Dear design office,

We bag feed, fertiliser and cement, and our people still stack the pallets by hand. We want a column palletizing robot: an upright that stands beside the line, with an arm that lifts, swings and sets down bags. We will resell it to similar plants, about 120 a year.

Bags weigh up to 80 kg and measure up to 700 x 400 x 150 mm. They arrive on a roller table. The rollers are 800 mm long at 112 mm pitch, with 50 mm free between them and 150 mm open below their tops. The robot must take six bags a minute and set each within 10 mm of its place.

Pallets are 150 mm high and are loaded to 1.8 m above the floor. Bag centres lie between 1.2 and 2.1 m from the column's centre, and the arm must swing through 300 degrees, so that one robot serves several pallets.

The ceiling is at 3.8 m, and the foot may cover 1.75 m square. Our truck lifts 2 tonnes, floor fixings included. There is 380 V three-phase with 7 kW to spare, and air at 6 bar. The hall is dry but full of abrasive dust. If power or air fails, neither arm nor bag may fall. Some customers will fit their own gripping tool, so the flange must follow ISO 9409-1-125-6-M10.

Your works cuts, bends, welds and turns steel. Please plan without dies or casting patterns, and remember that your machines are too short for the largest weldments, whose machining has to go out.

Regards,
Plant engineering

# The design

**What the bag asks of the machine**

An 80 kg bag needs a gripper, which I estimate at 60 kg with its end stops, so 140 kg hangs at the arm's end. At 2.1 m an arm shouldn't be stretched straight, because it then has no freedom left in and out. I take 1,250 + 1,100 = 2,350 mm; at 2.1 m the elbow is still bent by 53°.

- Bag and gripper at full stretch: 140 x 9.81 x 2.35 = 3.2 kN m at the column. With the arms it is about 5.2 kN m, and 7.3 kN m when the lift accelerates at 4 m/s².
- Six bags a minute leaves 10 s a cycle.

**Column, arm and lift**

| Choice | Taken | Weighed | Why the other loses |
|---|---|---|---|
| Reach | two arms folding about vertical axes | sliding beam | drawn in from 2.1 to 1.2 m, it sticks out 0.9 m further behind the column and sweeps the aisle |
| Lift | 40 mm ball screw, 40 mm lead | toothed belt | a parted belt drops the arm, and its brake with it is useless |
| Slew bearing | toothed ring, 500 mm race | compact reducer of the elbow's size | its bearings take 2.7 kN m, not 7.3 |
| Balance | 100 kg counterweight | full balance, 335 kg | 235 kg more brings the robot to about 1.9 t |

With the slew, elbow and wrist axes vertical, the gripper stays level without a linkage, and only the lift motor works against gravity. Folded to 130°, the arm reaches in to 1.0 m.

**A mast that is a box with openings**

The mast is 370 mm square with 7.94 mm walls, made of two bent channels. The screw lies in a trough behind a 136 mm front slot, and a 220 mm window at the back lets the slew drive stand through the wall. With slot and window taken out, 7.3 kN m gives about 9 MPa. Two size 35 rails with four long blocks guide the 25 mm carriage.

The inner arm is a box 150 x 236 mm of 7.94 mm plate, with about 19 MPa at its root without the fins and some 30 MPa beside the elbow's 216 mm opening. The outer arm is 115 x 200 mm of 4.76 mm plate.

**What each axis needs and gets**

- **Slew.** Inertia at full stretch is about 1,040 kg m². The 2.3 kW servo through 25 x 74/17 = 109:1 gives 1,450 N m rated and 2,900 peak, so 82°/s is reached in 1,040 x 1.43 / 2,900 = 0.5 s. A roller bearing sits right behind the pinion. The drive plate has a 3 mm eccentric hub; turning it sets the mesh.
- **Lift.** 335 kg less the counterweight is 235 kg, or 2,300 N, against 4,000 N rated. Without the weight it would be 3,290 N. The 3.1 kW motor drives through a 2:1 bevel gearbox at 660 mm/s. The screw hangs on two 7206 bearings and floats at its foot; hinged at both bearings it would whirl at 880 rpm at most, less as the ball track thins it, and so below its 990, so how far they and the nut stiffen it must be worked out and tested, or the screw made thicker.
- **Elbow.** In a steady swing with the elbow at 90°, bag and gripper pull with 140 x 1.43² x 1.25 x 1.1 = 394 N m. A 0.75 kW motor would give about 270 N m through the same 141:1, so I take 1.5 kW: 540 N m rated, 1,620 peak. The reducer's bearings see about 1,790 N m at rest and 2,530 at 4 m/s²; they allow 2,700.
- **Wrist.** Gripper and bag have about 10 kg m². The 0.4 kW servo and an 80:1 strain wave set give 76 N m, so 225°/s takes about 0.5 s.

**Tines that pass between rollers**

Two rows of eight 19 mm tines stand at the table's 112 mm pitch, with 15 mm free on each side in the gaps. Shut, the rows are 461 mm apart and their tips reach 177 mm inward. At worst half the bag, and half the 483 N of the press that holds it down, lie on the tips of one row: (400 x 1.41 + 242) x 0.177 = 143 N m. A 63 mm cylinder at 6 bar gives 1,870 N x 0.097 m = 180 N m.

The swing throws the bag outwards with 80 x 1.43² x 2.35 = 385 N. At a friction of 0.3 its weight holds only 235 N. A press plate adds 483 N from above, which, with friction on both faces, brings this to 525 N. A loaded slew must therefore take 0.8 s to reach full speed, not 0.5: that adds 336 N sideways, 511 N in all. This leaves 3% on an assumed friction, with elbow and lift at rest, so the hold on the bag is to be tested. While the lift speeds up downwards, or slows on its way up, it falls to 0.3 x (80 x 5.81 + 2 x 483) = 429 N, too little, so the control must keep these ramps out of the slew's; the elbow's share is still to be worked out. A thrown bag can hurt someone, so a stop at each end of the gripper holds it by shape, without air.

The end stops stand 730 mm apart, which leaves the longest bag 15 mm at each end, and reach down to about 20 mm above the rollers. The slew's run onto its sleeve loads them hardest: 40,000 N x 0.24 m / 1,040 kg m² = 9.2 rad/s², or 21.7 m/s² at full reach, so the bag pushes with 80 x 21.7 = 1.7 kN. That puts about 105 MPa into their 15.88 mm aluminium arms; doubled by the bag's run-up it would stay below the 240 MPa at which they yield, but how hard that blow is has yet to be worked out.

The same hit tilts the elbow's bearings with about 1.4 kN m sideways, or 2.3 together with the weight, of the 2.7 they allow. About the elbow's axis it asks for 140 x 21.7 x 1.1 = 3.3 kN m, so the elbow gives way. Driven backwards, the gearing's losses add to the motor's hold: 3 x 4.8 x 141 / 0.8 = 2,540 N m, 2% above the reducer's peak of 2,500, so the elbow drive's peak must be cut to 2.9 times rated, 2,450 N m, and the reducer checked after such a run. Both stops weigh 2.3 kg, which costs about 1% of what the elbow bearings allow.

**When something fails or overruns**

Slew, lift and elbow have spring brakes. Gravity can't turn the wrist, so it has none. A pilot-operated check valve on each jaw cylinder keeps its jaw shut without air.

The slew's stop sleeve takes 200 J. Full speed carries 1,060 J, so switches at ±140° limit the axis to 30°/s, or 140 J, before the stop at ±168°. The elbow has the same arrangement.

**Materials and processes for 120 a year**

| Pieces | Material | Process and what it asks |
|---|---|---|
| Mast halves, trough | S235 | laser, bend; openings cut flat |
| Base, turntable, arm plates | S235 | laser or plasma, roll, weld; thicker plate where a seat is milled afterwards |
| Elbow and wrist seats | S235 | turned from tube, finished on the welded arm through an opening above |
| Carriage | S235 | plasma, ground on both faces |
| Bearing housings, lantern, sheaves, elbow adapter and hub, tool flange | C45 | turned |
| Slew pinion | 42CrMo4 | hobbed, induction hardened |
| Gripper plates, end stops, swing arms, tine bars | 6061-T6 | laser or sawn, then drilled or reamed |
| Tines | 304 | bent rod |
| Guard and sheet covers | DC01 | laser, fold |
| Counterweight guides; lead drum | acetal; PA12 | laser; sintered |

Mast and arms go out for machining after stress relief. Servos, gearboxes, bearings, slewing ring, screw, rails, bellows and pneumatics are bought.

**Lines across turning joints**

Power, signal and air rise through an 81 mm way in the turntable, with a slack loop in the drum to take the twist. The arm's 34.5 mm conduit hangs in a loop 290 mm from the mast's centre over the whole lift, then arches over the elbow on two posts. At the wrist, a flat cable and air tubes roll between a drum and a fence.

**Assembly and service**

Anchor the floor plate, clamp on the base and bolt down the ring. Hoist on the mast, then lower in the slew drive and set its mesh. Next come the counterweight, parked on collars, then the screw, top plate and lift drive. Carriage and arms follow, and the parked weight is roped through two hatches. The gripper is built on the bench. Grease nipples for blocks and nut are reached between the bellows.

**Check against the brief**

| Target | Verdict |
|---|---|
| 80 kg bag | to be tested: the elbow bearings have only 7% in hand on tilting moment, before axial and radial load, which must still be added, and the press holds a swinging bag with only 3% |
| 700 x 400 x 150 mm bag | met: tine row 803 long, 730 between the end stops, 461 clear, about 180 high |
| Roller table | met: tips dip about 95 mm below the roller tops as they swing; the installation plan asks that the table stop each bag within 5 mm endways, so that it comes between the end stops and can be set within 10 mm, and that the table's own bag stop leave the middle 200 mm free for the gripper's end stop, which is 160 mm wide |
| Six a minute | met on paper for swings up to about 230°: 0.6 down, 0.5 grip, 0.4 press, 0.6 up, 3.1 across at full lift stroke, 0.5 open, 2.9 back = 8.6 s at 170°; missed for a 300° swing, about 12 s, so the installation plan puts the roller table in the middle of the range, 300 / 2 = 150° from the farthest pallet |
| Within 10 mm | to be tested: 0.3 mm of ring backlash at 185 mm radius is 3.8 mm at full reach, the bag's place on the roller table adds up to 5, which makes 8.8, and the bag's drop adds to it, as does the play of gearbox, elbow and wrist, still to be summed; crosswise the jaws leave 30 mm a side, so the table must guide the bag there too; a bag that slips in the swing is off by 15 mm or more before an end stop holds it |
| 1.2 to 2.1 m, 300° | met: 1.0 to 2.35 m, 330° |
| 150 mm pallet, 1.8 m stack | met, with a drop: the opening tips can pass from about 220 to 2,020 mm above the floor |
| 3.8 m ceiling | met: about 3.45 m over the motor's cables |
| 1.75 m square | met: 1.55 m |
| 2 t | to be tested: planned at 1.5 t; the parts add up to about 1.67 t. Weigh the first |
| 380 V, 7 kW | to be tested: motor ratings add up to 7.3 kW, though they don't all peak together; their joint peak must be worked out |
| 6 bar air | jaws: met, as 6 x 143 / 180 = 4.8 bar is enough. Press: to be tested, as the swing asks for 6 x 460 / 483 = 5.7 bar, which leaves hose and regulator 0.3 |
| Dust | to be tested: bellows, seals and covers are fitted, but the slew drive's guard is vented and needs filter mats, which aren't in the model yet |
| Power or air failure | arm: met by the brakes, the lift's with 6,300 N against 2,300. Bag: to be tested: check valves keep the jaws shut, but its weight needs 6 x 71 / 180 = 2.4 bar behind them, and how long the cylinders hold that must be measured; endways the end stops hold it. The press has no check valve, so without these stops a bag in full swing could slide out endways if air fails, with 385 N against 235 N |
| Tool flange | met: circle, threads, dowel hole and 80 mm recess agree, and the recess is 9 mm deep against the standard's 8; at 5 mm a customer's longer spigot could keep his tool from seating. The screw heads lie below its floor |
| 120 a year, no dies or patterns | dies and patterns: met, as all is cut, bent, welded, machined or sintered. 120 a year: not shown until the shop hours are added up |

Weak spots that stay open: a bag drops about 160 mm onto the bare pallet and about 245 mm beside bags already laid, whose tops the opening tines must clear, and the buyer has yet to say whether his bags stand that; an outer tine that catches alone can bend its bars, which must be sized for it; the jaw width is fixed; a run onto the slew's sleeve with the bag crosswise puts some 280 N m on one jaw besides the bag's weight, against the 180 N m of its cylinder, and may drop the bag inside the fence, so the jaws need a lock; and the slew and elbow buffers rely on their slow-down switches. Should one fail, 1,060 J can meet the slew's 200 J sleeve, so each switch needs a second beside it, which the model lacks, and the installation plan puts a fence with interlocked gates round the arm's whole circle. The open gripper sweeps 2,350 + 570 = 2,920 mm from the column's centre, and 500 mm more keeps a person from being crushed, so the fence stands at least 3.4 m out, which costs floor.

**To do next**

Besides these open points one need is still missed, and it holds up the release: the fence must let the roller table and the pallets through, but no person. Where its openings lie, and what guards them, has to be worked out from each plant's floor plan. The model has no fence.

design.py (build123d, millimetres) builds the pieces and their assembly, and ends with product, the parts list, where each made piece names the folder of its shop programs. Its other words: bodies: what moves as one, the first standing still; joins: how the copies of a body hold; joints: a tree, each at 0 in the pose drawn; stops: copies that meet at the end of a range; loops: pins that close a linkage; couples: gears, screws, belts and cables; cables: drawn only; order: each copy with the way it comes from, and how far; show: about six seconds of the product at work; stands: false if it is held, hung or bolted down; mounted: what a wall, door or bench holds; slings: cloth or cord fast to two bodies; carries: the load of its use; yearly: how many are made in a year; spec: the ratings, loads, sizes and flows of such a product; drives: what moves each axis; tools: tool points with their payload; tolerances: datums, sizes and fits that matter, by piece. Part 1 of 6:

FILE: design.py
"""Four-axis column palletizing robot with a folding arm and a tine gripper for bags."""
import math
from collections import defaultdict, namedtuple
from contextlib import contextmanager

from build123d import *


# Stock thicknesses
T2, T3, T5, T6, T8, T10, T13, T16, T19, T25, T38, T51 = 1.9, 3.04, 4.76, 6.35, 7.94, 9.53, 12.7, 15.88, 19.05, 25.4, 38.1, 50.8
GROUND = 25  # inch plate, ground on both faces
FACED = 22  # inch plate under a seat that is milled once its weldment has been stress relieved
SEAT_STOCK = 1.4  # stays on a turned seat until it has been welded in
SLIP = 0.04  # comes off a spigot that goes into an H7 bore
WELD_CHAMFER = 4  # where a wall stands too close for a fillet; the weld is dressed flush
N7 = 0.02  # comes off the bore for a bearing ring that is pressed in
KEY_DEPTH, HUB_KEYWAY = 4, 3.3  # DIN 6885

INNER_LENGTH, OUTER_LENGTH = 1250, 1100
SLEW, ELBOW, WRIST = 18, -30, 15
SLEW_RANGE, ELBOW_RANGE, WRIST_RANGE = 165, 130, 180
SLEW_SLOW, ELBOW_SLOW, LIMIT, PADDED = 140, 110, 1, 3  # slow-down switches trip at these angles; so far past the range come the limit switches and the buffers
STROKE_DOWN, STROKE_UP, TRIP, OVERTRAVEL = 770, 1030, 3, 50  # beyond the working stroke come the limit switches, room to brake, and the buffers
LIFT_DOWN, LIFT_UP = STROKE_DOWN + OVERTRAVEL, STROKE_UP + OVERTRAVEL

# Floor plate and base
FLOOR, ANCHOR_AT, ANCHOR_HEIGHT, STUD_HEIGHT = 1550, 680, 60, 170
FLOOR_CABLE, SADDLE_AT, SADDLE_UP = 58, (700, 75), 34
SLACK_R, SLACK_WAY, BASE_LEDGE = 100, 135, 160  # the lines' loop in the drum, which ends in a clip on a ledge of the base plate
BASE, BASE_CORNER, BASE_BORE, EAR_AT, EAR_R = 1020, 70, 500, 545, 40
BASE_Z = T19 + T19
CLAMP_STUD_AT, STRAP_LENGTH, STRAP_WIDTH, STRAP_NOSE, HEEL_AT, HEEL = 740, 280, 76, 130, 860, 40
DRUM, DRUM_TOP = 620, 241
RIB_TOE, RIB_HEIGHT, RIB_HOLE = 600, 215, (405, 62)
SEAT_BORE = 350
HAND_ANGLE, HAND_ARC, HAND_Z, HAND_HEIGHT, HAND_LAP = 90, 54, 135, 140, (6, 15)  # hand hole in the drum's far side; its cover laps it by so many degrees and mm
INLET_ANGLE, INLET_ARC, INLET_X, INLET_Z, INLET_PLATE, AIR_INLET_AT, BASE_EARTH_AT = 21, 29, 292, 114, (150, 124), (52, -25), (52, 20)
SOCKET_AT, SOCKET_CUT, SOCKET_SCREWS, SOCKET_HEIGHT = {"power": 5, "signal": -45}, (35, 86), (32, 103), 25  # rectangular connectors of size 16B
HOOD, HOOD_HEIGHT, HOOD_EAR, HOOD_GLAND = (43, 93), 45, 6, 18
LINES = {"power": (32, 0, 12), "signal": (24, 0, -16), "air": (10, 21, -8)}  # from the cabinet: diameter over the sheath, and place aside and up in their bundle

# Slewing ring 500, module 5, with its pinion and gearbox
RING_Z = DRUM_TOP + FACED
RING_OD, RING_RACE, RING_WIDTH, RING_STEP, RING_PLAY = 602, 500, 65, 10, 0.1  # each ring is centred in a recess, with this play
RING_INNER = RING_RACE - 2
RING_OUTER_CIRCLE, RING_INNER_CIRCLE, RING_BOLTS, RING_SINK = 566, 434, 20, 17
MODULE, RING_TEETH, PINION_TEETH, BACKLASH = 5, 74, 17, 0.15  # off each wheel's teeth: 0.06 modules in all
ECCENTRIC, MESH_SWING, MESH_SLOT = 3, 7, 14.287  # the drive plate turns so far each way on its eccentric hub, which shifts the pinion by 0.37 and the backlash by 0.27
PINION_X = -MODULE * (RING_TEETH - PINION_TEETH) / 2
PINION_Z, PINION_WIDTH, PINION_BORE, PINION_KEY, PINION_WASHER, PINION_SINK = 275, 56, 40, 12, 56, 27
GEARBOX, GEARBOX_LENGTH, GEARBOX_SPIGOT, GEARBOX_CIRCLE, GEARBOX_REACH, SLEW_GEARING = 142, 180, 130, 165, 102, 25
DRIVE_PLATE, DRIVE_PLATE_T, DRIVE_PLATE_CIRCLE, DRIVE_PLATE_SINK = 214, 19, 188, 22.5
DRIVE_HUB, DRIVE_HUB_LENGTH, DRIVE_HUB_LIP, DRIVE_SCREW_STEP = 134, 25, 2, 16
ROLLER_BORE, ROLLER_RACE, ROLLER_OD, ROLLER_WIDTH = 60, 69.5, 95, 18  # NU1012, right behind the pinion
HOME_AT, NIPPLE_ANGLE, GEAR_NIPPLE_ANGLE = (215, -100), -99, 14
HOME_TARGET, HOME_SET = 5, 2  # the home switch is set back flush with the turntable, so that it sees the target pin and not the ring under it

# The slew's hard stop, in the drum: two pins under the turntable carry a bolted arm, whose sleeved peg meets a rib of the base
# Past a slow-down switch the slew may run at 30 degrees a second, 140 J with the rated bag; the sleeve takes 200 J at 40 kN. The peg bends at 110 kN, before pins or rib do
STOP_AT, STOP_SPREAD, STOP_PIN, STOP_NOSE, STOP_SPIGOT = 127, 36, 80, 44, 20
STOP_ARM_TOP, STOP_ARM_R, STOP_RADIUS, STOP_PEG, SLEEVE, SLEEVE_LENGTH = DRUM_TOP - 22, 41, 240, 41.275, 76, 50
STOP_RIB_TIP, STOP_RIB_TOP, SLEW_SWITCH_R, SLEW_SWITCH_LEAD = 205, 190, 250, 9  # the arm's edge runs so many degrees ahead of its peg

# Turntable and mast
TABLE, SKIRT_HEIGHT = 650, 67
TABLE_BORE, TABLE_BORE_X = 88, 13  # cable way, beside the drive plate
DECK = RING_Z + RING_STEP + RING_WIDTH + FACED
TABLE_Z = DECK - T25
MAST, MAST_R, MAST_TOP = 370, 12.7, 3180
FACE = MAST / 2
HEAD_Z = MAST_TOP - T19
HEAD_GAP = 1  # the top plate lies on the faced lugs, clear of the channels' ends
GUSSET_AT, GUSSET_HEIGHT, GUSSET_FOOT, GUSSET_TOP = 132, 520, 80, 16
SIGHT_Z, SIGHT, SIGHT_SCREWS = 578, 50, 100
SIGHT_COVER = (124, 70)  # keeps hands from the counterweight
PORT_Z, PORT, PORT_COVER, PORT_SCREWS = 2196, 64, 105, 80
SLOT, TROUGH_FLOOR, TROUGH_TOP, TROUGH_R = 136, 76, 2970, 6.35
WINDOW, WINDOW_TOP = 220, 975
ROPING_Z, ROPING_HOLE, ROPING_COVER, ROPING_SCREWS = (600, 1090), (160, 150), (210, 190), (186, 150)  # hatches in the far side, at the parked counterweight's nuts and rope ends
LUG, LUG_AT, LUG_DOWEL, OVERHANG, KNEE, KNEE_Y = 60, 150, (-20, 12), 40, 35, 158
LEAD_HOLE, HOME_LEAD_Z, EARTH_AT, LUG_T, TOOTHED_T = 8, 450, (-124, 770), 1, 0.6
EXIT_X, EXIT_Z, EXIT_HOLE, EXIT_SCREWS, EXIT_FLANGE_T, EXIT_LEG, LOOP_Y = -100, 2000, 40, 58, 5, 60, 290  # the arm's conduit hangs in a loop beside the mast, outboard of the gussets
DUCT, DUCT_WALL, DUCT_LENGTH = 38.1, 3.175, 1900  # tubes that keep the leads in the mast from the counterweight
LIFT_DUCT, SWITCH_DUCT = (T8 + DUCT / 2 - FACE, -60, 1050), (120, FACE - T8 - DUCT / 2, 800)
GUARD_Z, GUARD_TOP, GUARD_KNEE, GUARD_DEPTH, GUARD_FOOT = 380, 980, 597, 187, 85
GUARD_WIDTH, GUARD_FLANGE, GUARD_SCREW_Y, GUARD_SCREW_Z, SHEET_R = 280, 24, 155, (420, 685, 950), 2
VENT, VENT_PITCH, VENT_COUNT, VENT_AT = (20, 11), (33, 22), (4, 10), (107, 843)
BOX_X, BOX_Z, BOX_SIZE, BOX_EARS = -225, 850, (280, 210, 110), 122  # junction box behind the guard

# Guides: profile rail 35 with long blocks
PAD_WIDTH, PAD_BAR, PAD_T, PAD_LENGTH, PAD_SHOULDER = 41.275, 17.462, 15, 1200, 5  # two bars a rail; its seat is cut out of them on the welded mast and leaves a shoulder
RAIL_Y, RAIL_Z, RAIL_WIDTH, RAIL_HEIGHT, RAIL_PITCH, RAIL_SCREWS, RAIL_SINK = 125, 1830, 34, 29, 80, 30, 12
BLOCK_AT, BLOCK_LENGTH, BLOCK_STEEL, BLOCK_WIDTH, BLOCK_HEIGHT, BLOCK_GAP, BLOCK_SCREWS = 140, 138, 106, 70, 55, 7.5, (72, 50)
CARRIAGE_Z, CARRIAGE_WIDTH, CARRIAGE_HEIGHT = 1680, 340, 420
CARRIAGE_X = FACE + PAD_T + BLOCK_HEIGHT
ROOT_X = CARRIAGE_X + GROUND

# Ball screw 40 x 40, its bearings and buffers
SCREW_X, SCREW_D, SCREW_LEAD, JOURNAL, JOURNAL_LENGTH, DRIVE_END, DRIVE_END_LENGTH = 140, 40, 40, 30, 42, 24, 29
FOOT_JOURNAL, FOOT_BEARING_WIDTH = 55, 20  # self-aligning ball bearing 2206
NUT_D, NUT_LENGTH, NUT_FLANGE, NUT_FLANGE_T, NUT_FLATS, NUT_CIRCLE = 73, 88, 114, 17, 84, 93
HOUSING_BACK, HOUSING_WIDTH, HOUSING_HEIGHT, HOUSING_SCREWS = 55, 127, 75, (80, 40)
NUT_GREASE_X, EXTENSION = 238, 95  # a nipple on an extension passes between the guide blocks
BUFFER, BUFFER_HEIGHT, BUFFER_X = 50, 40, 224
SHELF_TOP = CARRIAGE_Z - HOUSING_HEIGHT / 2 - LIFT_DOWN - BUFFER_HEIGHT
BRIDGE_Z = CARRIAGE_Z + HOUSING_HEIGHT / 2 + LIFT_UP + BUFFER_HEIGHT
SHELF_FRONT, BRIDGE_WIDTH, BRIDGE_EAR, BRIDGE_SCREW_Y, BRIDGE_SCREW_Z = 250, 176, 22, 79, (9.5, 28.5)
THRUST_OD, THRUST_RACE, THRUST_WIDTH, THRUST_LIP, THRUST_SEAT = 62, 46, 16, 54, 25
CARTRIDGE, CARTRIDGE_DEPTH, CARTRIDGE_FLANGE, CARTRIDGE_FLANGE_T, CARTRIDGE_CIRCLE = 80, 35, 114, 15, 98
HANG_SEAT, HANG_BODY, HANG_FLANGE_T, HANG_LIP = 68, 76, 10, 10  # the upper bearings lie so far under the mast's top, which leaves room for the coupling
SPACER_LENGTH, LOCK_NUT_T = 18, 7
CAP_NIP, FLOAT = 0.2, 3  # the screw hangs on its upper bearings, which the lantern nips; the lower one slides in its housing
SCREW_Z = SHELF_TOP - T19 + THRUST_SEAT - FLOAT
SCREW_LENGTH = MAST_TOP - HANG_SEAT - SCREW_Z
SWITCH_Y, SWITCH_WIDTH, SWITCH_SCREWS = 82, 30, 28  # the nut housing passes the switches' sides at 3.5
SWITCH_Z = (CARRIAGE_Z - HOUSING_HEIGHT / 2 - STROKE_DOWN - TRIP, CARRIAGE_Z + HOUSING_HEIGHT / 2 + STROKE_UP + TRIP)

# Lift drive on the mast top
BEVEL, BEVEL_Z, BEVEL_SCREWS, LIFT_GEARING = 120, 3238, 90, 2
BEVEL_PILOT, BEVEL_PILOT_LENGTH, DRIVE_KEY = 68, 4, 8
SPOOL, SPOOL_WAIST, SPOOL_BORE, SPOOL_FLANGES = 118, 78, 57, (10, 8)  # the lantern that pilots the gearbox on the screw's bearing seat
COUPLING, COUPLING_HUB, COUPLING_GAP, COUPLING_JAWS = 55, 30, 18, 4  # jaw coupling of size 24
COUPLING_Z = MAST_TOP - HANG_SEAT + JOURNAL_LENGTH
CHEEK_WIDTH, CHEEK_HEIGHT, CHEEK_FOOT, CHEEK_SCREW_Y, CHEEK_R = 140, 182, 78, 54, 10
TOP_GLANDS = [(-75, -110), (-35, -110)]

# Counterweight
ROPE, ROPE_Y, SHEAVE_Z, SHEAVE_RIM, SHEAVE_WIDTH, SHEAVE_LIP = 6, 52, 3076, 152, 22, 3  # a rope is laid on between rim and top plate; a screw over each sheave then keeps it in
SHEAVE_BEARING, SHEAVE_BORE, SHEAVE_BEARING_WIDTH, AXLE, AXLE_LENGTH = 47, 20, 14, 25, 126
ROPE_GROOVE, AXLE_GROOVE, SHEAVE_GROOVE = ROPE + 0.6, (19, 1.3), (49.5, 1.85)  # DIN 471 and 472
AXLE_SHOULDER = ROPE_Y - SHEAVE_WIDTH / 2 + SHEAVE_LIP
HANGER, HANGER_LENGTH, HANGER_SCREWS = 50.8, 125, 28
WEIGHT, WEIGHT_PLATES, WEIGHT_Z, GUIDE_Y, GUIDE_ROD, TIE_ROD = (120, 300), 10, 1700, 120, 19.05, 500
EQUALISER, REST_COLLAR, PARK = (25, 12.5, 20), (50, GUIDE_ROD, 20), STROKE_UP + 30  # at this lift the weight lands on its collars; on the upper buffer the ropes are 20 slack
REST_Z = WEIGHT_Z - PARK
GUIDE_SOCKET, GUIDE_IN = 19.5, 12  # the rods are screwed down at the foot and slide in the top plate
WEIGHT_HEIGHT = WEIGHT_PLATES * T38 + 2 * T10

# Bellows and their end boxes
BELLOWS_BACK, BELLOWS_FRONT, BELLOWS_WIDTH, FOLD, PLEAT_PITCH, CLOTH = 192, 303, 356, 28, 38, 1.5
BELLOWS_FOOT, BELLOWS_TOP, END_BOX, FRAME_T = 495, 3120, 130, T8
LOWER_SPARE, UPPER_SPARE, PLEAT_PLAY = 23, 16, 2  # the pleats that the whole travel needs lie folded in the end box: 45 in all, which open to 45 each
FRAME_X, FRAME_Y, END_BOX_X, END_BOX_Y = 295, 60, 215, 120
LEDGE_LEG, LEDGE_SCREW, ANGLE_WIDTH, BRACKET_R = 36, 25, 160, 3.2
CARRIAGE_FOOT, CARRIAGE_HEAD = CARRIAGE_Z - CARRIAGE_HEIGHT / 2, CARRIAGE_Z + CARRIAGE_HEIGHT / 2
LOWER_BELLOWS, UPPER_BELLOWS = CARRIAGE_FOOT - BELLOWS_FOOT - 2 * FRAME_T, BELLOWS_TOP - CARRIAGE_HEAD - 2 * FRAME_T

# Inner arm; heights from its underside
ARM_Z, ARM_DEPTH, ARM_WIDTH = 1620, 150, 236
ARM_START = ROOT_X + FACED
ARM_RUN = INNER_LENGTH - ARM_START
ROOT_WIDTH, ROOT_LOW, ROOT_BOLT_Y, ROOT_BOLT_Z, ROOT_DOWEL_Z = 316, 5, 140, (15, 80, 145, 210), 112
FIN_HEIGHT, FIN_LENGTH, FIN_INSET, FIN_HOLE_AT, FIN_HOLE = 80, 790, 8, (24, 28), 32
CONDUIT_HOLE_AT, CONDUIT_HOLE = (32, 34), 42  # in the far fin
ARM_BULKHEADS = (300, 720)
POST, ARM_POST_X, ARM_POST_HEIGHT, POST_CLIP_Z = 25.4, 1058, 265, 204
LOOP_POST_LENGTH, LOOP_POST_Z = LOOP_Y - ARM_WIDTH / 2 + 10, 1667  # holds the moving end of the conduit's loop
ARM_CLIPS, CONDUIT, BRANCH_CONDUIT, CLIP_UP = (600, 860), 34.5, 28.5, 28  # corrugated conduits with bores of 29 and 23
CLIP_SCREW = CONDUIT  # a clip's screw stands one diameter off the conduit
ARM_EARTH_AT, FORE_EARTH_AT = (-185, 50), (960, 50)

# The elbow's hard stop, between the arms: two bars on the outer arm meet the pads of a plate that is screwed under the inner one
# Past a slow-down switch the elbow may run at 35 degrees a second, 36 J with the rated bag; a pad takes 55 J at 11 kN
STRIKER_X, STRIKER_Y, STRIKER_WIDTH = (116, 220), 90, 25.4
ELBOW_PAD, ELBOW_PAD_X, ELBOW_STOP_BACK, ELBOW_STOP_SCREWS = (80, 35, 12), 178, 300, ((-245, -282), (-50, 0, 50))
ELBOW_SWITCH_X, SWITCH_WAY_AT, SWITCH_WAY = 126, (-170, 0), 16  # the switches see the bars at this place along them

# Elbow: compact cycloidal reducer 100, heights from its output face
CYCLO_SPIGOT, CYCLO_FLANGE, CYCLO_CIRCLE, CYCLO_BOLTS, CYCLO_SEAT, CYCLO_BACK, CYCLO_LENGTH = 179, 208, 194, 20, 25, 49, 70
CARRIER, CARRIER_PILOT, CARRIER_CIRCLE, CARRIER_BOLTS, ELBOW_GEARING, O_RING_Z = 146, 60, 108, 10, 141, 58
CYCLO_BORE, CYCLO_RACES, ELBOW_GREASE_AT = CARRIER + 16, (16, 59), (0, 72)
PILOT_DEPTH, HUB_SEAL, CORD, GLAND_DEPTH = 5, 52, 2.5, 2  # both O-rings are squeezed by a fifth
ELBOW_SEAT, ADAPTER_HEIGHT, INPUT_GEAR_Z, BOSS_STEP, BOSS_HEIGHT = 219, 40, 26, 150, 28
SEAT_OUTER_WELD, SEAT_INNER_WELD = 8, 3  # bevels under the elbow seat's rim and bore; both are welded full all round, so that neither seam is prised open
LINK_GAP, BOSS_PAD, ELBOW_OPENING, ELBOW_COVER_BACK, ELBOW_COVER_SCREWS = 15, 3, 216, 150, [(-135, 80), (-75, 92)]
SEAT_RIM = 1.5  # a seat's land stands so far over its rim, so that a cutter which passes the opening faces all of it
HUB_T = LINK_GAP - BOSS_PAD

# Outer arm; heights from its underside
FORE_DEPTH, FORE_WIDTH = 115, 200
FORE_Z = ARM_Z - LINK_GAP - FORE_DEPTH
CREST_FROM, CREST_LENGTH, CREST_HEIGHT, CREST_END = 225, 745, 34, 14
FORE_BULKHEADS, BULKHEAD_TAB = (90, 166, 820), 100  # one stands under the strikers
BOSS_PLAY, BOSS_CORNER = 0.15, 10  # the elbow boss fills the box up to the first bulkhead, and its corners clear that one's welds
BOSS, BOSS_FRONT = FORE_WIDTH - 2 * (T5 + BOSS_PLAY), FORE_BULKHEADS[0] - BOSS_PLAY
BOSS_GROOVE = 4  # between the boss's pad and the top plate; it is welded full, on the shoulder as its backing
FORE_POST_X, FORE_POST_HEIGHT, FORE_CLIPS = 200, 215, (420, 690, 880)
HATCH, HATCH_COVER, HATCH_CIRCLE = 134, 170, 150
WRIST_OPENING, WRIST_COVER_BACK, WRIST_COVER_SCREWS = 180, 125, [(-110, 70), (-55, 85)]
WRIST_SOCKET_AT, WRIST_SOCKET, WRIST_PLUG_WAY, LEAD_WAY_AT, LEAD_WAY = (950, -62), 25, 120, (1000, -65), 32  # the gripper's lines are plugged in on top and leave below

# Wrist: strain wave cup set 32 on a crossed roller bearing 55 x 120 x 15
WRIST_SEAT, WRIST_SEAT_T, WRIST_PILOT, WRIST_FLANGE, WRIST_CIRCLE, WRIST_BOLTS = 184, 12, 140, 172, 156, 8
WRIST_NECK, WRIST_BORE, CROSS_Z = 130, 86, 3
SEAL_OD, SEAL_WIDTH, SEAL_Z, SEAL_LIP = 72, 7, 20.5, 66
WRIST_CORD, WRIST_GLAND, SPLINE_O_RING = 1.5, (2, 1.15), 87  # the O-rings are squeezed by 23 per cent
CROSS_BORE, CROSS_OD, CROSS_WIDTH, CROSS_RACE, CROSS_INNER_CIRCLE, CROSS_OUTER_CIRCLE, CROSS_BOLTS, CROSS_SINK = 55, 120, 15, 85, 65, 105, 8, 5.4
SPLINE_Z, SPLINE_OD, SPLINE_WIDTH, SPLINE_CIRCLE, SPLINE_BOLTS, SPLINE_PITCH, SPLINE_RECESS = 53, 110, 14, 100, 12, 81.28, 6
CUP_DEPTH, CUP_BOSS, CUP_BOSS_T, CUP_BORE, CUP_CIRCLE, CUP_BOLTS, WRIST_GEARING = 23.8, 52, 6.8, 26, 40, 8, 80
MOTOR_PLATE, MOTOR_PLATE_T = 122, 21
TOOL, TOOL_T, TOOL_DROP, TOOL_CIRCLE, TOOL_PILOT, TOOL_RECESS, TOOL_SINK = 160, 16, 19, 125, 80, 9, 14.5  # ISO 9409-1-125-6-M10

# Air and signals cross the wrist in two ribbons that stand on edge: three tubes of 4 mm, and a flat cable 13 x 2.5 with round tails. They lie on a ledge of the arm's drum,
# roll through a bend of 8 and 12 times their thickness, and lie against the gripper's fence, so that neither run slides
LEAD, RIBBONS, RIBBON_HEIGHT, LEAD_SCREW, BEND_ANGLE = 8, (4, 2.5), 13, 17, 352
ARM_CLAMP_ANGLE, GRIP_CLAMP_ANGLE = 238, 277
LEAD_DRUM, LEAD_DRUM_WALL, LEAD_DRUM_HEIGHT, LEAD_LEDGE, LEAD_EAR, LEAD_EAR_ARC, LEAD_EAR_SCREWS = 86, 4, 16, (8, 2), 112, (140, 195), (148, 187)
FENCE, FENCE_WIDTH, FENCE_GAP, FENCE_SCREWS = 155, 10, (245, 272), (60, 120, 238, 300)

# Gripper; heights from the top of its frame
GRIP_PLATE, GRIP_RECESS = (400, 330), 4
END_X, END_SPAN, END_DROP, END_DROP_WIDTH, END_SCREWS = 190, 620, 161, 270, (-120, 0, 120)
# The end stops hold the bag by shape if the press lets go; in the slew's run onto its sleeve it pushes on one with 1.7 kN
END_STOP_GAP, END_STOP_LEG, END_STOP_SCREWS, END_STOP_SINK = 730, 30, (-94, -142), 9
END_FACE, END_FACE_Z, END_FACE_SCREWS, END_FACE_SINK = (160, 150), -290, (-50, 0, 50), 13.5
END_STOP_OUT = END_STOP_GAP / 2 + T5 - END_X - T19 / 2  # from the end plate to the back of the stop's face
BEAM, BEAM_CORE, BEAM_Y, BEAM_Z = 40, 6.8, 105, -136
SHAFT, SHAFT_PLAY, SHAFT_Y, SHAFT_Z, SHAFT_LENGTH, KEY = 25, 0.02, 240, -156, 490, (8, 7, 25)
PILLOW_HEIGHT, PILLOW_BOLTS, PILLOW_FOOT, PILLOW_SLOT = 36.5, 105, 15, (18, 13)  # UCP205
JAW_SWING, SWING_X, HUB_R, TAIL_LENGTH, TAIL_WIDTH, BUMPER, BUMPER_LENGTH, BUMPER_UP = 45, 224, 27, 115, 16, 30, 40, 85
LEVER_HUB, LEVER_KEY = T38, (*KEY[:2], 36)  # the key alone would bear the cylinder's 195 N m at 120 MPa
PINCH_AT, PINCH_LUG, PINCH_SLIT = 21, 31, 2  # an M10 screw draws each slit hub shut, so that it grips with 170 N m or more beside its key
TINE, TINES, TINE_PITCH, TINE_START, TINE_KNEE, TINE_BEND, TINE_R, TINE_LEG = 19.05, 8, 112, 72, 235, 80, 40, 180
BAR, BAR_LENGTH, BAR_AT, TINE_SADDLE, SWING_WIDTH = 19.05, 820, (90, 180), 3, 30
BAR_Y = TINE / 2 - TINE_SADDLE + BAR / 2
CYLINDER_X, CYLINDER, CYLINDER_BORE, STROKE, CYLINDER_BODY, EYE, EYE_WIDTH, ROD_OUT, CLEVIS, JAM_NUT = 140, 75, 63, 80, 201, 32, 40, 37, 64, 8  # ISO 15552
LEVER = STROKE / 2 / math.sin(math.radians(JAW_SWING / 2))
LEVER_ANGLE = 90 + JAW_SWING + JAW_SWING / 2
PIN_Y, PIN_Z = SHAFT_Y - STROKE / 2, SHAFT_Z + LEVER * math.cos(math.radians(JAW_SWING / 2))
PIVOT_Y = PIN_Y - CLEVIS - JAM_NUT - ROD_OUT - CYLINDER_BODY - EYE
FORK, FORK_SLOT, FORK_SCREWS, PIVOT = (76.2, 31.75, 64), 40.4, 58, 16
PRESS_BODY, PRESS_STROKE, PRESS_SCREWS, PRESS_PLATE, PRESS_LIP = (100, 48, 175), 125, (44, 26), (340, 200), 22
PRESS_PAD, PRESS_PAD_X, PRESS_RIBS = (130, 190, 5), 100, 13
PANEL_X, PANEL_DROP, PANEL_SCREWS, PANEL_HOLE = (-95, 168), 180, (-70, 40, 150), 16
REGULATOR_AT, VALVES_AT, IO_BOX_AT = (-50, -60), (85, -48), (75, -136)

# Servo motors with their standard flanges
Servo = namedtuple("Servo", "frame length spigot circle screw shaft reach key flange plug")
SLEW_SERVO = Servo(130, 270, 110, 145, 8, 22, 57, 6, 12, 20)
LIFT_SERVO = Servo(130, 200, 110, 145, 8, 22, 57, 6, 12, 20)
ELBOW_SERVO = Servo(110, 175, 95, 130, 8, 19, 40, 6, 12, 20)
WRIST_SERVO = Servo(60, 125, 50, 70, 5, 14, 30, 5, 8, 16)
PLUG_LENGTH = 30

# Threads: pitch, clearance hole, counterbore
PITCH = {4: 0.7, 5: 0.8, 6: 1, 8: 1.25, 10: 1.5, 12: 1.75, 16: 2, 20: 2.5}
CLEAR = {4: 4.5, 5: 5.5, 6: 6.6, 8: 9, 10: 11, 12: 13.5, 16: 17.5, 20: 22}
SINK = {5: 9.525, 8: 15, 10: 18, 12: 20, 16: 26}
G18, G14, G38 = (9.73, 0.907), (13.16, 1.337), (16.66, 1.337)  # pipe threads: diameter and pitch

X, Y, Z = Vector(1, 0, 0), Vector(0, 1, 0), Vector(0, 0, 1)
CUT = Mode.SUBTRACT
SIDES = (1, -1)

# ---------------------------------------------------------------- features that many pieces share

Bore = namedtuple("Bore", "kind d at along depth blind pitch sink")


def tapped(d, points, depth, along=-Z, blind=False, pitch=None):
    return [Bore("tap", d, Vector(p), along, depth, blind, pitch or PITCH[d], None) for p in points]


def drilled(d, points, depth, along=-Z):
    return [Bore("drill", d, Vector(p), along, depth, False, None, None) for p in points]


def reamed(d, points, depth, along=-Z, blind=False):
    return [Bore("ream", d, Vector(p), along, depth, blind, None, None) for p in points]


def counterbored(thread, points, depth, sink, along=-Z):
    return [Bore("drill", CLEAR[thread], Vector(p), along, depth, False, None, (SINK[thread], sink)) for p in points]


def polar(radius, angle, z=0, centre=(0, 0)):
    return (centre[0] + radius * math.cos(math.radians(angle)), centre[1] + radius * math.sin(math.radians(angle)), z)


def circle(d, count, z=0, start=0, centre=(0, 0)):
    return [polar(d / 2, start + 360 * k / count, z, centre) for k in range(count)]


def corners(dx, dy, z=0, centre=(0, 0)):
    return [(centre[0] + i * dx / 2, centre[1] + j * dy / 2, z) for i in SIDES for j in SIDES]


def mouth(hole):
    return Location(Plane(hole.at, z_dir=-hole.along))


def pilot(hole):
    """Diameter and depth of the drill that goes before a tap or a reamer."""
    if hole.kind == "tap":
        core = hole.d - hole.pitch + 0.01
        return round(core, 1) if core < 13 else round(2 * core) / 2, hole.depth + 3 * hole.pitch
    return round(hole.d - 0.3, 1) if hole.d < 13 else round(2 * hole.d) / 2 - 0.5, hole.depth + 2


def profile(*points, plane=Plane.XZ):
    with BuildSketch(plane) as sketch:
        Polygon(*points, align=None)
    return sketch.sketch


def cutter(hole):
    r, points = hole.d / 2, [(0, 0)]
    points += [(hole.sink[0] / 2, 0), (hole.sink[0] / 2, -hole.sink[1]), (r, -hole.sink[1])] if hole.sink else [(r, 0)]
    points += [(r, -hole.depth)]
    if hole.blind:
        d, depth = pilot(hole)
        points += [(d / 2, -hole.depth), (d / 2, -depth), (0, -depth - d / 2 / math.tan(math.radians(59)))]
    else:
        points += [(0, -hole.depth)]
    return mouth(hole) * Solid.revolve(profile(*points).face(), 360, Axis.Z)


def bore(holes):
    """Cuts a list of holes in the part that is being built."""
    add([cutter(hole) for hole in holes], mode=CUT)


def disc(d, z0, z1, mode=Mode.ADD, at=(0, 0)):
    with Locations((*at[:2], (z0 + z1) / 2)):
        Cylinder(d / 2, abs(z1 - z0), mode=mode)


def peg(d, start, end, mode=Mode.ADD):
    start, end = Vector(start), Vector(end)
    with Locations(Plane((start + end) / 2, z_dir=end - start)):
        Cylinder(d / 2, (end - start).length, mode=mode)


def slab(xs, ys, zs, mode=Mode.ADD):
    with Locations((sum(xs) / 2, sum(ys) / 2, sum(zs) / 2)):
        Box(*(abs(b - a) for a, b in (xs, ys, zs)), mode=mode)


def span(size, middle=0):
    return (middle - size / 2, middle + size / 2)


def rims(builder, *places, x=0):
    """The round edges at these (diameter, height) about the z axis, or about one at x."""
    rounds = builder.edges().filter_by(GeomType.CIRCLE)
    return [e for e in rounds for d, z in places if abs(e.radius - d / 2) < 1e-3 and (e.arc_center - Vector(x, 0, z)).length < 1e-3]


def bent(points, t, r, plane=Plane.XY):
    """Section of a sheet of thickness t, bent to the inner radius r along its middle line."""
    line = [Vector(p) for p in points]
    normals = [Z.cross(b - a).normalized() for a, b in zip(line, line[1:])]
    mitres = [(a + b) / (1 + a.dot(b)) * t / 2 for a, b in zip(normals[:1] + normals, normals + normals[-1:])]
    with BuildSketch(plane) as sketch:
        Polygon(*[p - m for p, m in zip(line, mitres)], *[p + m for p, m in zip(line, mitres)][::-1], align=None)
        for p, m, a, b in zip(line[1:], mitres[1:], normals, normals[1:]):
            inward = math.copysign(1, a.cross(b).Z)
            fillet(sketch.vertices().sort_by_distance(p + m * inward)[0], r)
            fillet(sketch.vertices().sort_by_distance(p - m * inward)[0], r + t)
    return sketch.sketch


def teeth(count, root, tip, thinning):
    """Outline of a spur gear with 20 degree involute flanks and a tooth on +x."""
    pitch = MODULE * count / 2
    base = pitch * math.cos(math.radians(20))

    def half(r):
        involute = lambda a: math.tan(a) - a
        return math.degrees((math.pi * MODULE / 2 - thinning) / 2 / pitch + involute(math.radians(20)) - involute(math.acos(min(base / r, 1))))

    low, step = max(root, base), 360 / count
    foot = math.degrees(0.39 * MODULE / root) * (root < low)  # the rounding that the hob leaves below the base circle
    radii = [low + (tip - low) * (k / 6) ** 1.5 for k in range(7)]
    with BuildSketch() as sketch:
        with BuildLine():
            for middle in (step * k for k in range(count)):
                for side in SIDES:
                    Spline([polar(r, middle + side * half(r)) for r in radii])
                    if root < low:
                        Spline([polar(root + (low - root) * k / 5, middle + side * (half(low) + foot * (1 - k / 5) ** 4.3)) for k in range(6)])
                ThreePointArc(polar(tip, middle - half(tip)), polar(tip, middle), polar(tip, middle + half(tip)))
                ThreePointArc(polar(root, middle + half(low) + foot), polar(root, middle + step / 2), polar(root, middle + step - half(low) - foot))
        make_face()
    return sketch.sketch


def keyway(shaft, width, depth, z0, z1, mode=CUT):
    """A key, or its way in a hub, on +x; it reaches depth beyond the shaft."""
    slab((0, shaft / 2 + depth), span(width), (z0, z1), mode)


def track(race, size, z, outer):
    """A row of balls or rollers, drawn as a ridge on the inner ring and a groove in the outer one"""
    r = race / 2 + (0.1 if outer else 0)
    revolve(profile((r - size, z), (r, z - size), (r + size, z), (r, z + size)), Axis.Z, mode=CUT if outer else Mode.ADD)


# ---------------------------------------------------------------- floor plate and base

ANCHORS = [(i * ANCHOR_AT, j * ANCHOR_AT, 0) for i in (-1, 0, 1) for j in (-1, 0, 1) if i or j]
EARS = [(0, side * EAR_AT, T19) for side in SIDES]
STUD_TAPS = tapped(20, circle(2 * CLAMP_STUD_AT, 4, T19, 45) + EARS, T19)
SLACK_CENTRE = Vector(TABLE_BORE_X, 0) + Vector(polar(SLACK_R, SLACK_WAY)) + Vector(polar(SLACK_R, SLACK_WAY - 90))
FLOOR_SADDLE, BASE_SADDLE = Pos(*SADDLE_AT, T19), Rot(0, 0, INLET_ANGLE) * Pos(SLACK_CENTRE + Vector(0, SLACK_R, T19)) * Rot(0, 0, 180)
FLOOR_CLIP_TAP, BASE_CLIP_TAP = (tapped(5, [(saddle * Pos(0, FLOOR_CABLE)).position], 12, blind=True) for saddle in (FLOOR_SADDLE, BASE_SADDLE))
FLOOR_HOLES = STUD_TAPS + FLOOR_CLIP_TAP


def make_floor_plate():
    with BuildPart() as plate:
        with BuildSketch():
            RectangleRounded(FLOOR, FLOOR, 10)
            with Locations(ANCHORS):
                Circle(CLEAR[20] / 2, mode=CUT)
        extrude(amount=T19)
        bore(FLOOR_HOLES)
    return plate.part


def make_clamp_strap():
    with BuildPart() as strap:
        with BuildSketch():
            with Locations((STRAP_LENGTH / 2 - STRAP_NOSE, 0)):
                RectangleRounded(STRAP_LENGTH, STRAP_WIDTH, 12)
            Circle(CLEAR[20] / 2, mode=CUT)
        extrude(amount=T16)
    return strap.part


def make_clamp_heel():
    with BuildPart() as heel:
        with BuildSketch():
            RectangleRounded(HEEL, STRAP_WIDTH - 16, 4)
        extrude(amount=T19)
    return heel.part


def make_base_plate():
    with BuildPart() as plate:
        with BuildSketch() as outline:
            Rectangle(BASE, BASE)
            chamfer(outline.vertices(), BASE_CORNER)
            SlotCenterToCenter(2 * EAR_AT, 2 * EAR_R, rotation=90)
            Circle(BASE_BORE / 2, mode=CUT)
            with Locations((0, BASE_LEDGE)):
                Rectangle(BASE_BORE, BASE_BORE / 2, align=(Align.CENTER, Align.MIN))
            with Locations([ear[:2] for ear in EARS]):
                Circle(CLEAR[20] / 2, mode=CUT)
        extrude(amount=T19)
        bore(BASE_CLIP_TAP)
    return plate.part


# Windows: angle from the inlet, degrees wide, from and to which height
DRUM_WINDOWS = [(0, INLET_ARC, *span(INLET_PLATE[1] + 0.6, INLET_Z + 0.3 - BASE_Z)), (HAND_ANGLE - INLET_ANGLE, HAND_ARC, *span(HAND_HEIGHT, HAND_Z - BASE_Z))]
HAND_SCREWS = [(side * (HAND_ARC + HAND_LAP[0]) / 2, k * HAND_HEIGHT / 2) for side in SIDES for k in (-1, 0, 1)]
HAND_TAPS = [tapped(6, [polar(DRUM / 2, HAND_ANGLE - INLET_ANGLE + a, HAND_Z - BASE_Z + z)], 10, Vector(polar(-1, HAND_ANGLE - INLET_ANGLE + a)), True)[0] for a, z in HAND_SCREWS]


def sector(radii, zs, middle, wide, mode=Mode.ADD):
    """A piece of a ring about z, so many degrees wide."""
    (r0, r1), (z0, z1) = radii, zs
    revolve(profile((r0, z0), (r1, z0), (r1, z1), (r0, z1), plane=Plane.XZ.rotated((0, 0, middle - wide / 2))), Axis.Z, wide, mode=mode)


def make_drum():
    with BuildPart() as drum:
        disc(DRUM, 0, DRUM_TOP - BASE_Z)
        disc(DRUM - 2 * T19, 0, DRUM_TOP - BASE_Z, CUT)
        for middle, wide, low, high in DRUM_WINDOWS:
            sector((100, DRUM), (low, high), middle, wide, CUT)
        bore(HAND_TAPS)
    return drum.part


DRUM_COVER_ARC, DRUM_COVER_HEIGHT = HAND_ARC + 2 * HAND_LAP[0], HAND_HEIGHT + 2 * HAND_LAP[1]
DRUM_COVER_HOLES = [drilled(CLEAR[6], [polar(DRUM / 2 + T3, a, DRUM_COVER_HEIGHT / 2 + z)], T3 + 1, Vector(polar(-1, a)))[0] for a, z in HAND_SCREWS]


def make_drum_cover():
    with BuildPart() as cover:
        sector((DRUM / 2, DRUM / 2 + T3), (0, DRUM_COVER_HEIGHT), 0, DRUM_COVER_ARC)
        bore(DRUM_COVER_HOLES)
    return cover.part


def make_stop_rib():
    wall, high = math.sqrt((DRUM / 2 - T19) ** 2 - (T25 / 2) ** 2), STOP_RIB_TOP - BASE_Z
    with BuildPart() as rib:
        with BuildSketch():
            Polygon((BASE_BORE / 2 + 5, 0), (wall - 12, 0), (wall, 12), (wall, high), (STOP_RIB_TIP, high), (STOP_RIB_TIP, high / 2), align=None)
        extrude(amount=T25, dir=Z)
    return rib.part


RIB_HOLES = drilled(25, [(*RIB_HOLE, T51)], T51)


def make_base_rib():
    with BuildPart() as rib:
        with BuildSketch():
            with BuildLine():
                Polyline((DRUM / 2 + 12, RIB_HEIGHT), (DRUM / 2, RIB_HEIGHT), (DRUM / 2, 0), (RIB_TOE, 0), (RIB_TOE, 18))
                RadiusArc((RIB_TOE, 18), (DRUM / 2 + 12, RIB_HEIGHT), 600)
            make_face()
        extrude(amount=T51, dir=Z)
        bore(RIB_HOLES)
    return rib.part


SEAT_HOLES = tapped(16, circle(RING_INNER_CIRCLE, RING_BOLTS, FACED), FACED)
SEAT_VENTS = drilled(CLEAR[8], circle(RING_RACE + 50, 4, T25), T25)  # they also take the clamps while the seat is milled
SLEW_SWITCH_ANGLES = [angle for trip in (SLEW_SLOW, SLEW_RANGE + LIMIT) for angle in (trip + SLEW_SWITCH_LEAD, 360 - trip - SLEW_SWITCH_LEAD)]
SEAT_SWITCH_TAPS = [tapped(4, [polar(r, a) for r in span(SWITCH_SCREWS, SLEW_SWITCH_R)], 9, Z, True) for a in SLEW_SWITCH_ANGLES]


def make_ring_seat():
    with BuildPart() as seat:
        with BuildSketch():
            Circle(DRUM / 2)
            Circle(SEAT_BORE / 2, mode=CUT)
        extrude(amount=T25)
        disc(RING_INNER, FACED, T25, CUT)
        bore(sum(SEAT_SWITCH_TAPS, SEAT_HOLES + SEAT_VENTS))
    return seat.part


SOCKET_TAPS = tapped(4, [at for x in SOCKET_AT.values() for at in corners(*SOCKET_SCREWS, T10, (x, 0))], T10)
AIR_INLET_TAP = tapped(G38[0], [(*AIR_INLET_AT, T10)], T10, pitch=G38[1])
BASE_EARTH_TAP = tapped(5, [(*BASE_EARTH_AT, 0)], T10, Z)
INLET_HOLES = SOCKET_TAPS + AIR_INLET_TAP + BASE_EARTH_TAP


def make_inlet_plate():
    """It is let into the drum's wall; y points up."""
    with BuildPart() as plate:
        with BuildSketch():
            RectangleRounded(*INLET_PLATE, 2)
            with Locations([(x, 0) for x in SOCKET_AT.values()]):
                RectangleRounded(*SOCKET_CUT, 3, mode=CUT)
        extrude(amount=T10)
        bore(INLET_HOLES)
    return plate.part


HOOD_TAPS = tapped(5, [(0, side * SOCKET_SCREWS[1] / 2, SOCKET_HEIGHT) for side in SIDES], 12)
INSERT = (27, 72)


def hood_section():
    with BuildSketch() as sketch:
        RectangleRounded(*HOOD, 5)
        SlotCenterToCenter(SOCKET_SCREWS[1], 10, rotation=90)
    return sketch.sketch


def make_base_socket():
    with BuildPart() as socket:
        with BuildSketch():
            RectangleRounded(HOOD[0], SOCKET_SCREWS[1] + 10, 4)
        extrude(amount=4)
        extrude(hood_section(), SOCKET_HEIGHT)
        slab(span(SOCKET_CUT[0] - 1), span(SOCKET_CUT[1] - 8), (-T10 - 8, 0))
        slab(span(INSERT[0] + 0.4), span(INSERT[1] + 0.4), (10, SOCKET_HEIGHT), CUT)  # the keyed insert without its contacts
        bore(drilled(CLEAR[4], corners(*SOCKET_SCREWS, 4), 4) + HOOD_TAPS)
    return socket.part


def make_base_plug(line):
    with BuildPart() as plug:
        with BuildSketch():
            RectangleRounded(*HOOD, 5)
        extrude(amount=HOOD_HEIGHT)
        chamfer(plug.edges().group_by(Axis.Z)[-1], 3)
        extrude(hood_section(), HOOD_EAR)
        disc(LINES[line][0] + 10, HOOD_HEIGHT, HOOD_HEIGHT + HOOD_GLAND)
        slab(span(INSERT[0]), span(INSERT[1]), (11 - SOCKET_HEIGHT, 0))
        bore(drilled(CLEAR[5], [(0, tap.at.Y, 0) for tap in HOOD_TAPS], HOOD_EAR, Z))
    return plug.part


# ---------------------------------------------------------------- slewing ring and its drive

RING_TAPS = tapped(16, circle(RING_OUTER_CIRCLE, RING_BOLTS, RING_WIDTH), 34)
RING_SPIGOT = RING_OD - RING_PLAY
NIPPLE_TAP = tapped(8, [polar(RING_SPIGOT / 2, NIPPLE_ANGLE, RING_WIDTH / 2)], 10, -Vector(polar(1, NIPPLE_ANGLE)), pitch=1)


def make_slewing_outer_ring():
    with BuildPart() as ring:
        disc(RING_SPIGOT, 0, RING_WIDTH)
        disc(RING_RACE + 2, 0, RING_WIDTH, CUT)
        track(RING_RACE, 14, (RING_WIDTH - RING_STEP) / 2, True)
        chamfer(rims(ring, (RING_SPIGOT, 0), (RING_SPIGOT, RING_WIDTH)), 1)
        bore(RING_TAPS + NIPPLE_TAP)
    return ring.part


def make_slewing_inner_ring():
    pitch = MODULE * RING_TEETH / 2
    with BuildPart() as ring:
        disc(RING_INNER - RING_PLAY, 0, RING_WIDTH)
        chamfer(rims(ring, (RING_INNER - RING_PLAY, 0)), 1)
        track(RING_RACE, 14, (RING_WIDTH + RING_STEP) / 2, False)
        extrude(teeth(RING_TEETH, pitch - 0.8 * MODULE, pitch + 1.25 * MODULE, -BACKLASH), RING_WIDTH, dir=Z, mode=CUT)
        bore(counterbored(16, circle(RING_INNER_CIRCLE, RING_BOLTS, RING_WIDTH), RING_WIDTH, RING_SINK))
        disc(10, RING_WIDTH, RING_WIDTH + HOME_TARGET, at=HOME_AT)  # target of the home switch
    return ring.part


def make_slewing_seal():
    with BuildPart() as seal:
        r = (RING_INNER - RING_PLAY) / 2
        revolve(profile((r, 0), (r + 5, 0), (r + 11, 5.9), (r + 7, 5.9), (r, 3)), Axis.Z)  # the lip presses on the outer ring
    return seal.part


def pinion_blank():
    with BuildPart() as blank:
        disc(MODULE * (PINION_TEETH + 2), 0, PINION_WIDTH)
        disc(PINION_BORE, 0, PINION_WIDTH, CUT)
        chamfer(blank.edges().filter_by(GeomType.CIRCLE), 1)
    return blank.part


def pinion_keyway():
    with BuildSketch() as sketch:
        RectangleRounded(PINION_BORE / 2 + HUB_KEYWAY, PINION_KEY, 0.5, align=(Align.MIN, Align.CENTER))
    return sketch.sketch


def make_slew_pinion():
    pitch = MODULE * PINION_TEETH / 2
    with BuildPart() as pinion:
        add(pinion_blank())
        extrude(teeth(PINION_TEETH, pitch - 1.25 * MODULE, pitch + 1.02 * MODULE, BACKLASH), PINION_WIDTH, dir=Z, mode=Mode.INTERSECT)
        extrude(pinion_keyway(), PINION_WIDTH, mode=CUT)
    return pinion.part


def make_pinion_washer():
    with BuildPart() as washer:
        disc(PINION_WASHER, 0, T10)
        with Locations((0, 0, T10)):
            CounterSinkHole(CLEAR[12] / 2, PINION_SINK / 2, counter_sink_angle=90)
    return washer.part


DRIVE_PLATE_SUNK = drilled(CLEAR[10], circle(GEARBOX_CIRCLE, 4, 0, 45, (ECCENTRIC, 0)), DRIVE_PLATE_T, Z)
MESH_ARC = 2 * (DRIVE_SCREW_STEP + MESH_SWING)
DRIVE_PLATE_RECESS = DRIVE_PLATE_T - 13


# The seat of the gearbox, that of the roller bearing, and the lip under it: diameter, and height of the floor
DRIVE_PLATE_BORES = [(GEARBOX_SPIGOT, DRIVE_PLATE_RECESS), (ROLLER_OD - N7, DRIVE_HUB_LIP - DRIVE_HUB_LENGTH), (ROLLER_OD - 10, -DRIVE_HUB_LENGTH)]


def drive_plate_blank(stock):
    """As it is turned about its hub, with stock in its bores."""
    with BuildPart() as plate:
        disc(DRIVE_PLATE, 0, DRIVE_PLATE_T)
        disc(DRIVE_HUB - SLIP, -DRIVE_HUB_LENGTH, 0)
        chamfer(rims(plate, (DRIVE_PLATE, 0), (DRIVE_PLATE, DRIVE_PLATE_T), (DRIVE_HUB - SLIP, -DRIVE_HUB_LENGTH)), 1)
        for d, floor in DRIVE_PLATE_BORES:
            disc(round(d) - 2 * (ECCENTRIC + stock), floor, DRIVE_PLATE_T, CUT)
    return plate.part


def make_drive_plate():
    """It carries the gearbox and the pinion's support bearing off the axis of its hub; turning it in its slots sets the mesh at the ring's high tooth."""
    with BuildPart() as plate:
        add(drive_plate_blank(1))
        for d, floor in DRIVE_PLATE_BORES:
            disc(d, floor, DRIVE_PLATE_T, CUT, (ECCENTRIC, 0))
        chamfer(rims(plate, (GEARBOX_SPIGOT, DRIVE_PLATE_T), (ROLLER_OD - N7, DRIVE_PLATE_RECESS), x=ECCENTRIC), 1)
        for middle in (0, 180):
            sector(span(MESH_SLOT, DRIVE_PLATE_CIRCLE / 2), (0, DRIVE_PLATE_T), middle, MESH_ARC, CUT)
            for side in SIDES:
                disc(MESH_SLOT, 0, DRIVE_PLATE_T, CUT, polar(DRIVE_PLATE_CIRCLE / 2, middle + side * MESH_ARC / 2))
        with Locations([mouth(hole) for hole in DRIVE_PLATE_SUNK]):
            CounterSinkHole(CLEAR[10] / 2, DRIVE_PLATE_SINK / 2, counter_sink_angle=90)
    return plate.part


def motor_taps(servo, z, depth, blind=False):
    return tapped(servo.screw, circle(servo.circle, 4, z, 45), depth, blind=blind)


GEARBOX_FEET = tapped(10, circle(GEARBOX_CIRCLE, 4, 0, 45), 20, Z)
GEARBOX_TAPS = motor_taps(SLEW_SERVO, GEARBOX_LENGTH, 18)
GEARBOX_END = tapped(12, [(0, 0, -GEARBOX_REACH)], 28, Z)

def make_slew_gearbox_case():
    with BuildPart() as case:
        with BuildSketch():
            RectangleRounded(GEARBOX, GEARBOX, 10)
        extrude(amount=20)
        disc(GEARBOX - 4, 20, 130)
        with BuildSketch(Plane.XY.offset(130)):
            RectangleRounded(SLEW_SERVO.frame, SLEW_SERVO.frame, 10)
        extrude(amount=GEARBOX_LENGTH - 130)
        disc(GEARBOX_SPIGOT - SLIP, -12, 0)
        disc(ROLLER_BORE + 0.2, -12, 0, CUT)
        disc(90.2, 0, 44, CUT)  # output bearings
        disc(120, 44, 108, CUT)  # ring gear
        disc(50.2, 108, 130, CUT)
        disc(90, 130, GEARBOX_LENGTH, CUT)
        disc(SLEW_SERVO.spigot, GEARBOX_LENGTH - 6, GEARBOX_LENGTH, CUT)
        bore(GEARBOX_FEET + GEARBOX_TAPS)
    return case.part


def make_slew_gearbox_output():
    shoulder = PINION_Z + PINION_WIDTH - DECK - DRIVE_PLATE_T
    with BuildPart() as output:
        disc(PINION_BORE, -GEARBOX_REACH, shoulder)
        chamfer(rims(output, (PINION_BORE, -GEARBOX_REACH)), 1)
        keyway(PINION_BORE, PINION_KEY, 3, 3 - GEARBOX_REACH, shoulder - 4, Mode.ADD)
        disc(ROLLER_BORE, shoulder, 44.1)
        chamfer(rims(output, (ROLLER_BORE, shoulder)), 1)
        disc(90, 0.1, 18)
        disc(90, 26, 44.1)
        disc(110, 44.1, 54)
        for planet in circle(72, 3):  # two stages of planets, without their teeth
            disc(18, 54, 104, at=planet)
            disc(47, 56, 80, at=planet)
            disc(47, 86, 104, at=planet)
        bore(GEARBOX_END)
    return output.part


def make_slew_gearbox_input():
    with BuildPart() as sun:
        disc(24, 56, 108)
        disc(50, 108.1, 130.1)
        disc(56, 104.5, 107.9)
        disc(24, 100, 110)
        disc(56, 130.1, 168)  # keyed hub
        disc(SLEW_SERVO.shaft, GEARBOX_LENGTH - SLEW_SERVO.reach - 2, 168, CUT)
        keyway(SLEW_SERVO.shaft, SLEW_SERVO.key, 2.8, GEARBOX_LENGTH - SLEW_SERVO.reach, 168)
    return sun.part


STOP_PINS, STOP_PIN_LENGTH, STOP_NOSE_LENGTH = [polar(STOP_AT, side * STOP_SPREAD) for side in SIDES], TABLE_Z - STOP_ARM_TOP, T25 - 1
STOP_PIN_TAP = tapped(12, [(0, 0, -STOP_NOSE_LENGTH)], 28, Z, True)


def make_stop_pin():
    with BuildPart() as pin:
        disc(STOP_PIN, 0, STOP_PIN_LENGTH)
        disc(STOP_NOSE, -STOP_NOSE_LENGTH, 0)
        disc(STOP_SPIGOT - 0.2, 0, STOP_PIN_LENGTH + 12)
        chamfer(rims(pin, (STOP_NOSE, -STOP_NOSE_LENGTH), (STOP_PIN, 0), (STOP_SPIGOT - 0.2, STOP_PIN_LENGTH + 12)), 1)
        bore(STOP_PIN_TAP)
    return pin.part


def make_stop_arm():
    with BuildPart() as arm:
        with BuildSketch():
            Polygon(*[pin[:2] for pin in STOP_PINS], (STOP_RADIUS, 0), align=None)
            offset(amount=STOP_ARM_R)
            with Locations(STOP_PINS):
                Circle(STOP_NOSE / 2 + 0.5, mode=CUT)
            with Locations((STOP_RADIUS, 0)):
                Circle(STOP_PEG / 2 + 0.2, mode=CUT)
        extrude(amount=T25, dir=Z)
    return arm.part


STOP_PEG_LENGTH = SLEEVE_LENGTH + T25 - WELD_CHAMFER  # it ends in the arm's hole, where it is welded


def make_stop_peg():
    with BuildPart() as stop:
        disc(STOP_PEG, 0, STOP_PEG_LENGTH)
    return stop.part


def make_sleeve(d, hole, length):
    with BuildPart() as sleeve:
        disc(d, 0, length)
        fillet(sleeve.edges().filter_by(GeomType.CIRCLE), 1.5)
        disc(hole, 0, length, CUT)
    return sleeve.part


# ---------------------------------------------------------------- servo motors: flange on z = 0, shaft down, plugs on +x

def servo_sockets(servo):
    return tapped(servo.plug, [(servo.frame / 2, 0, 0.62 * servo.length)], 4, -X, pitch=1), tapped(12, [(0.44 * servo.frame, 0, 0.89 * servo.length)], 4, -X, pitch=1)


def servo_end(servo):
    return tapped(min(servo.screw, 6), [(0, 0, -servo.reach)], 16, Z)


def servo_section(servo, share, z):
    with BuildSketch(Plane.XY.offset(z)) as sketch:
        Rectangle(share * servo.frame, share * servo.frame)
        Rectangle(servo.circle - 1.8 * servo.screw, servo.circle - 1.8 * servo.screw, rotation=45, mode=Mode.INTERSECT)
    return sketch.sketch
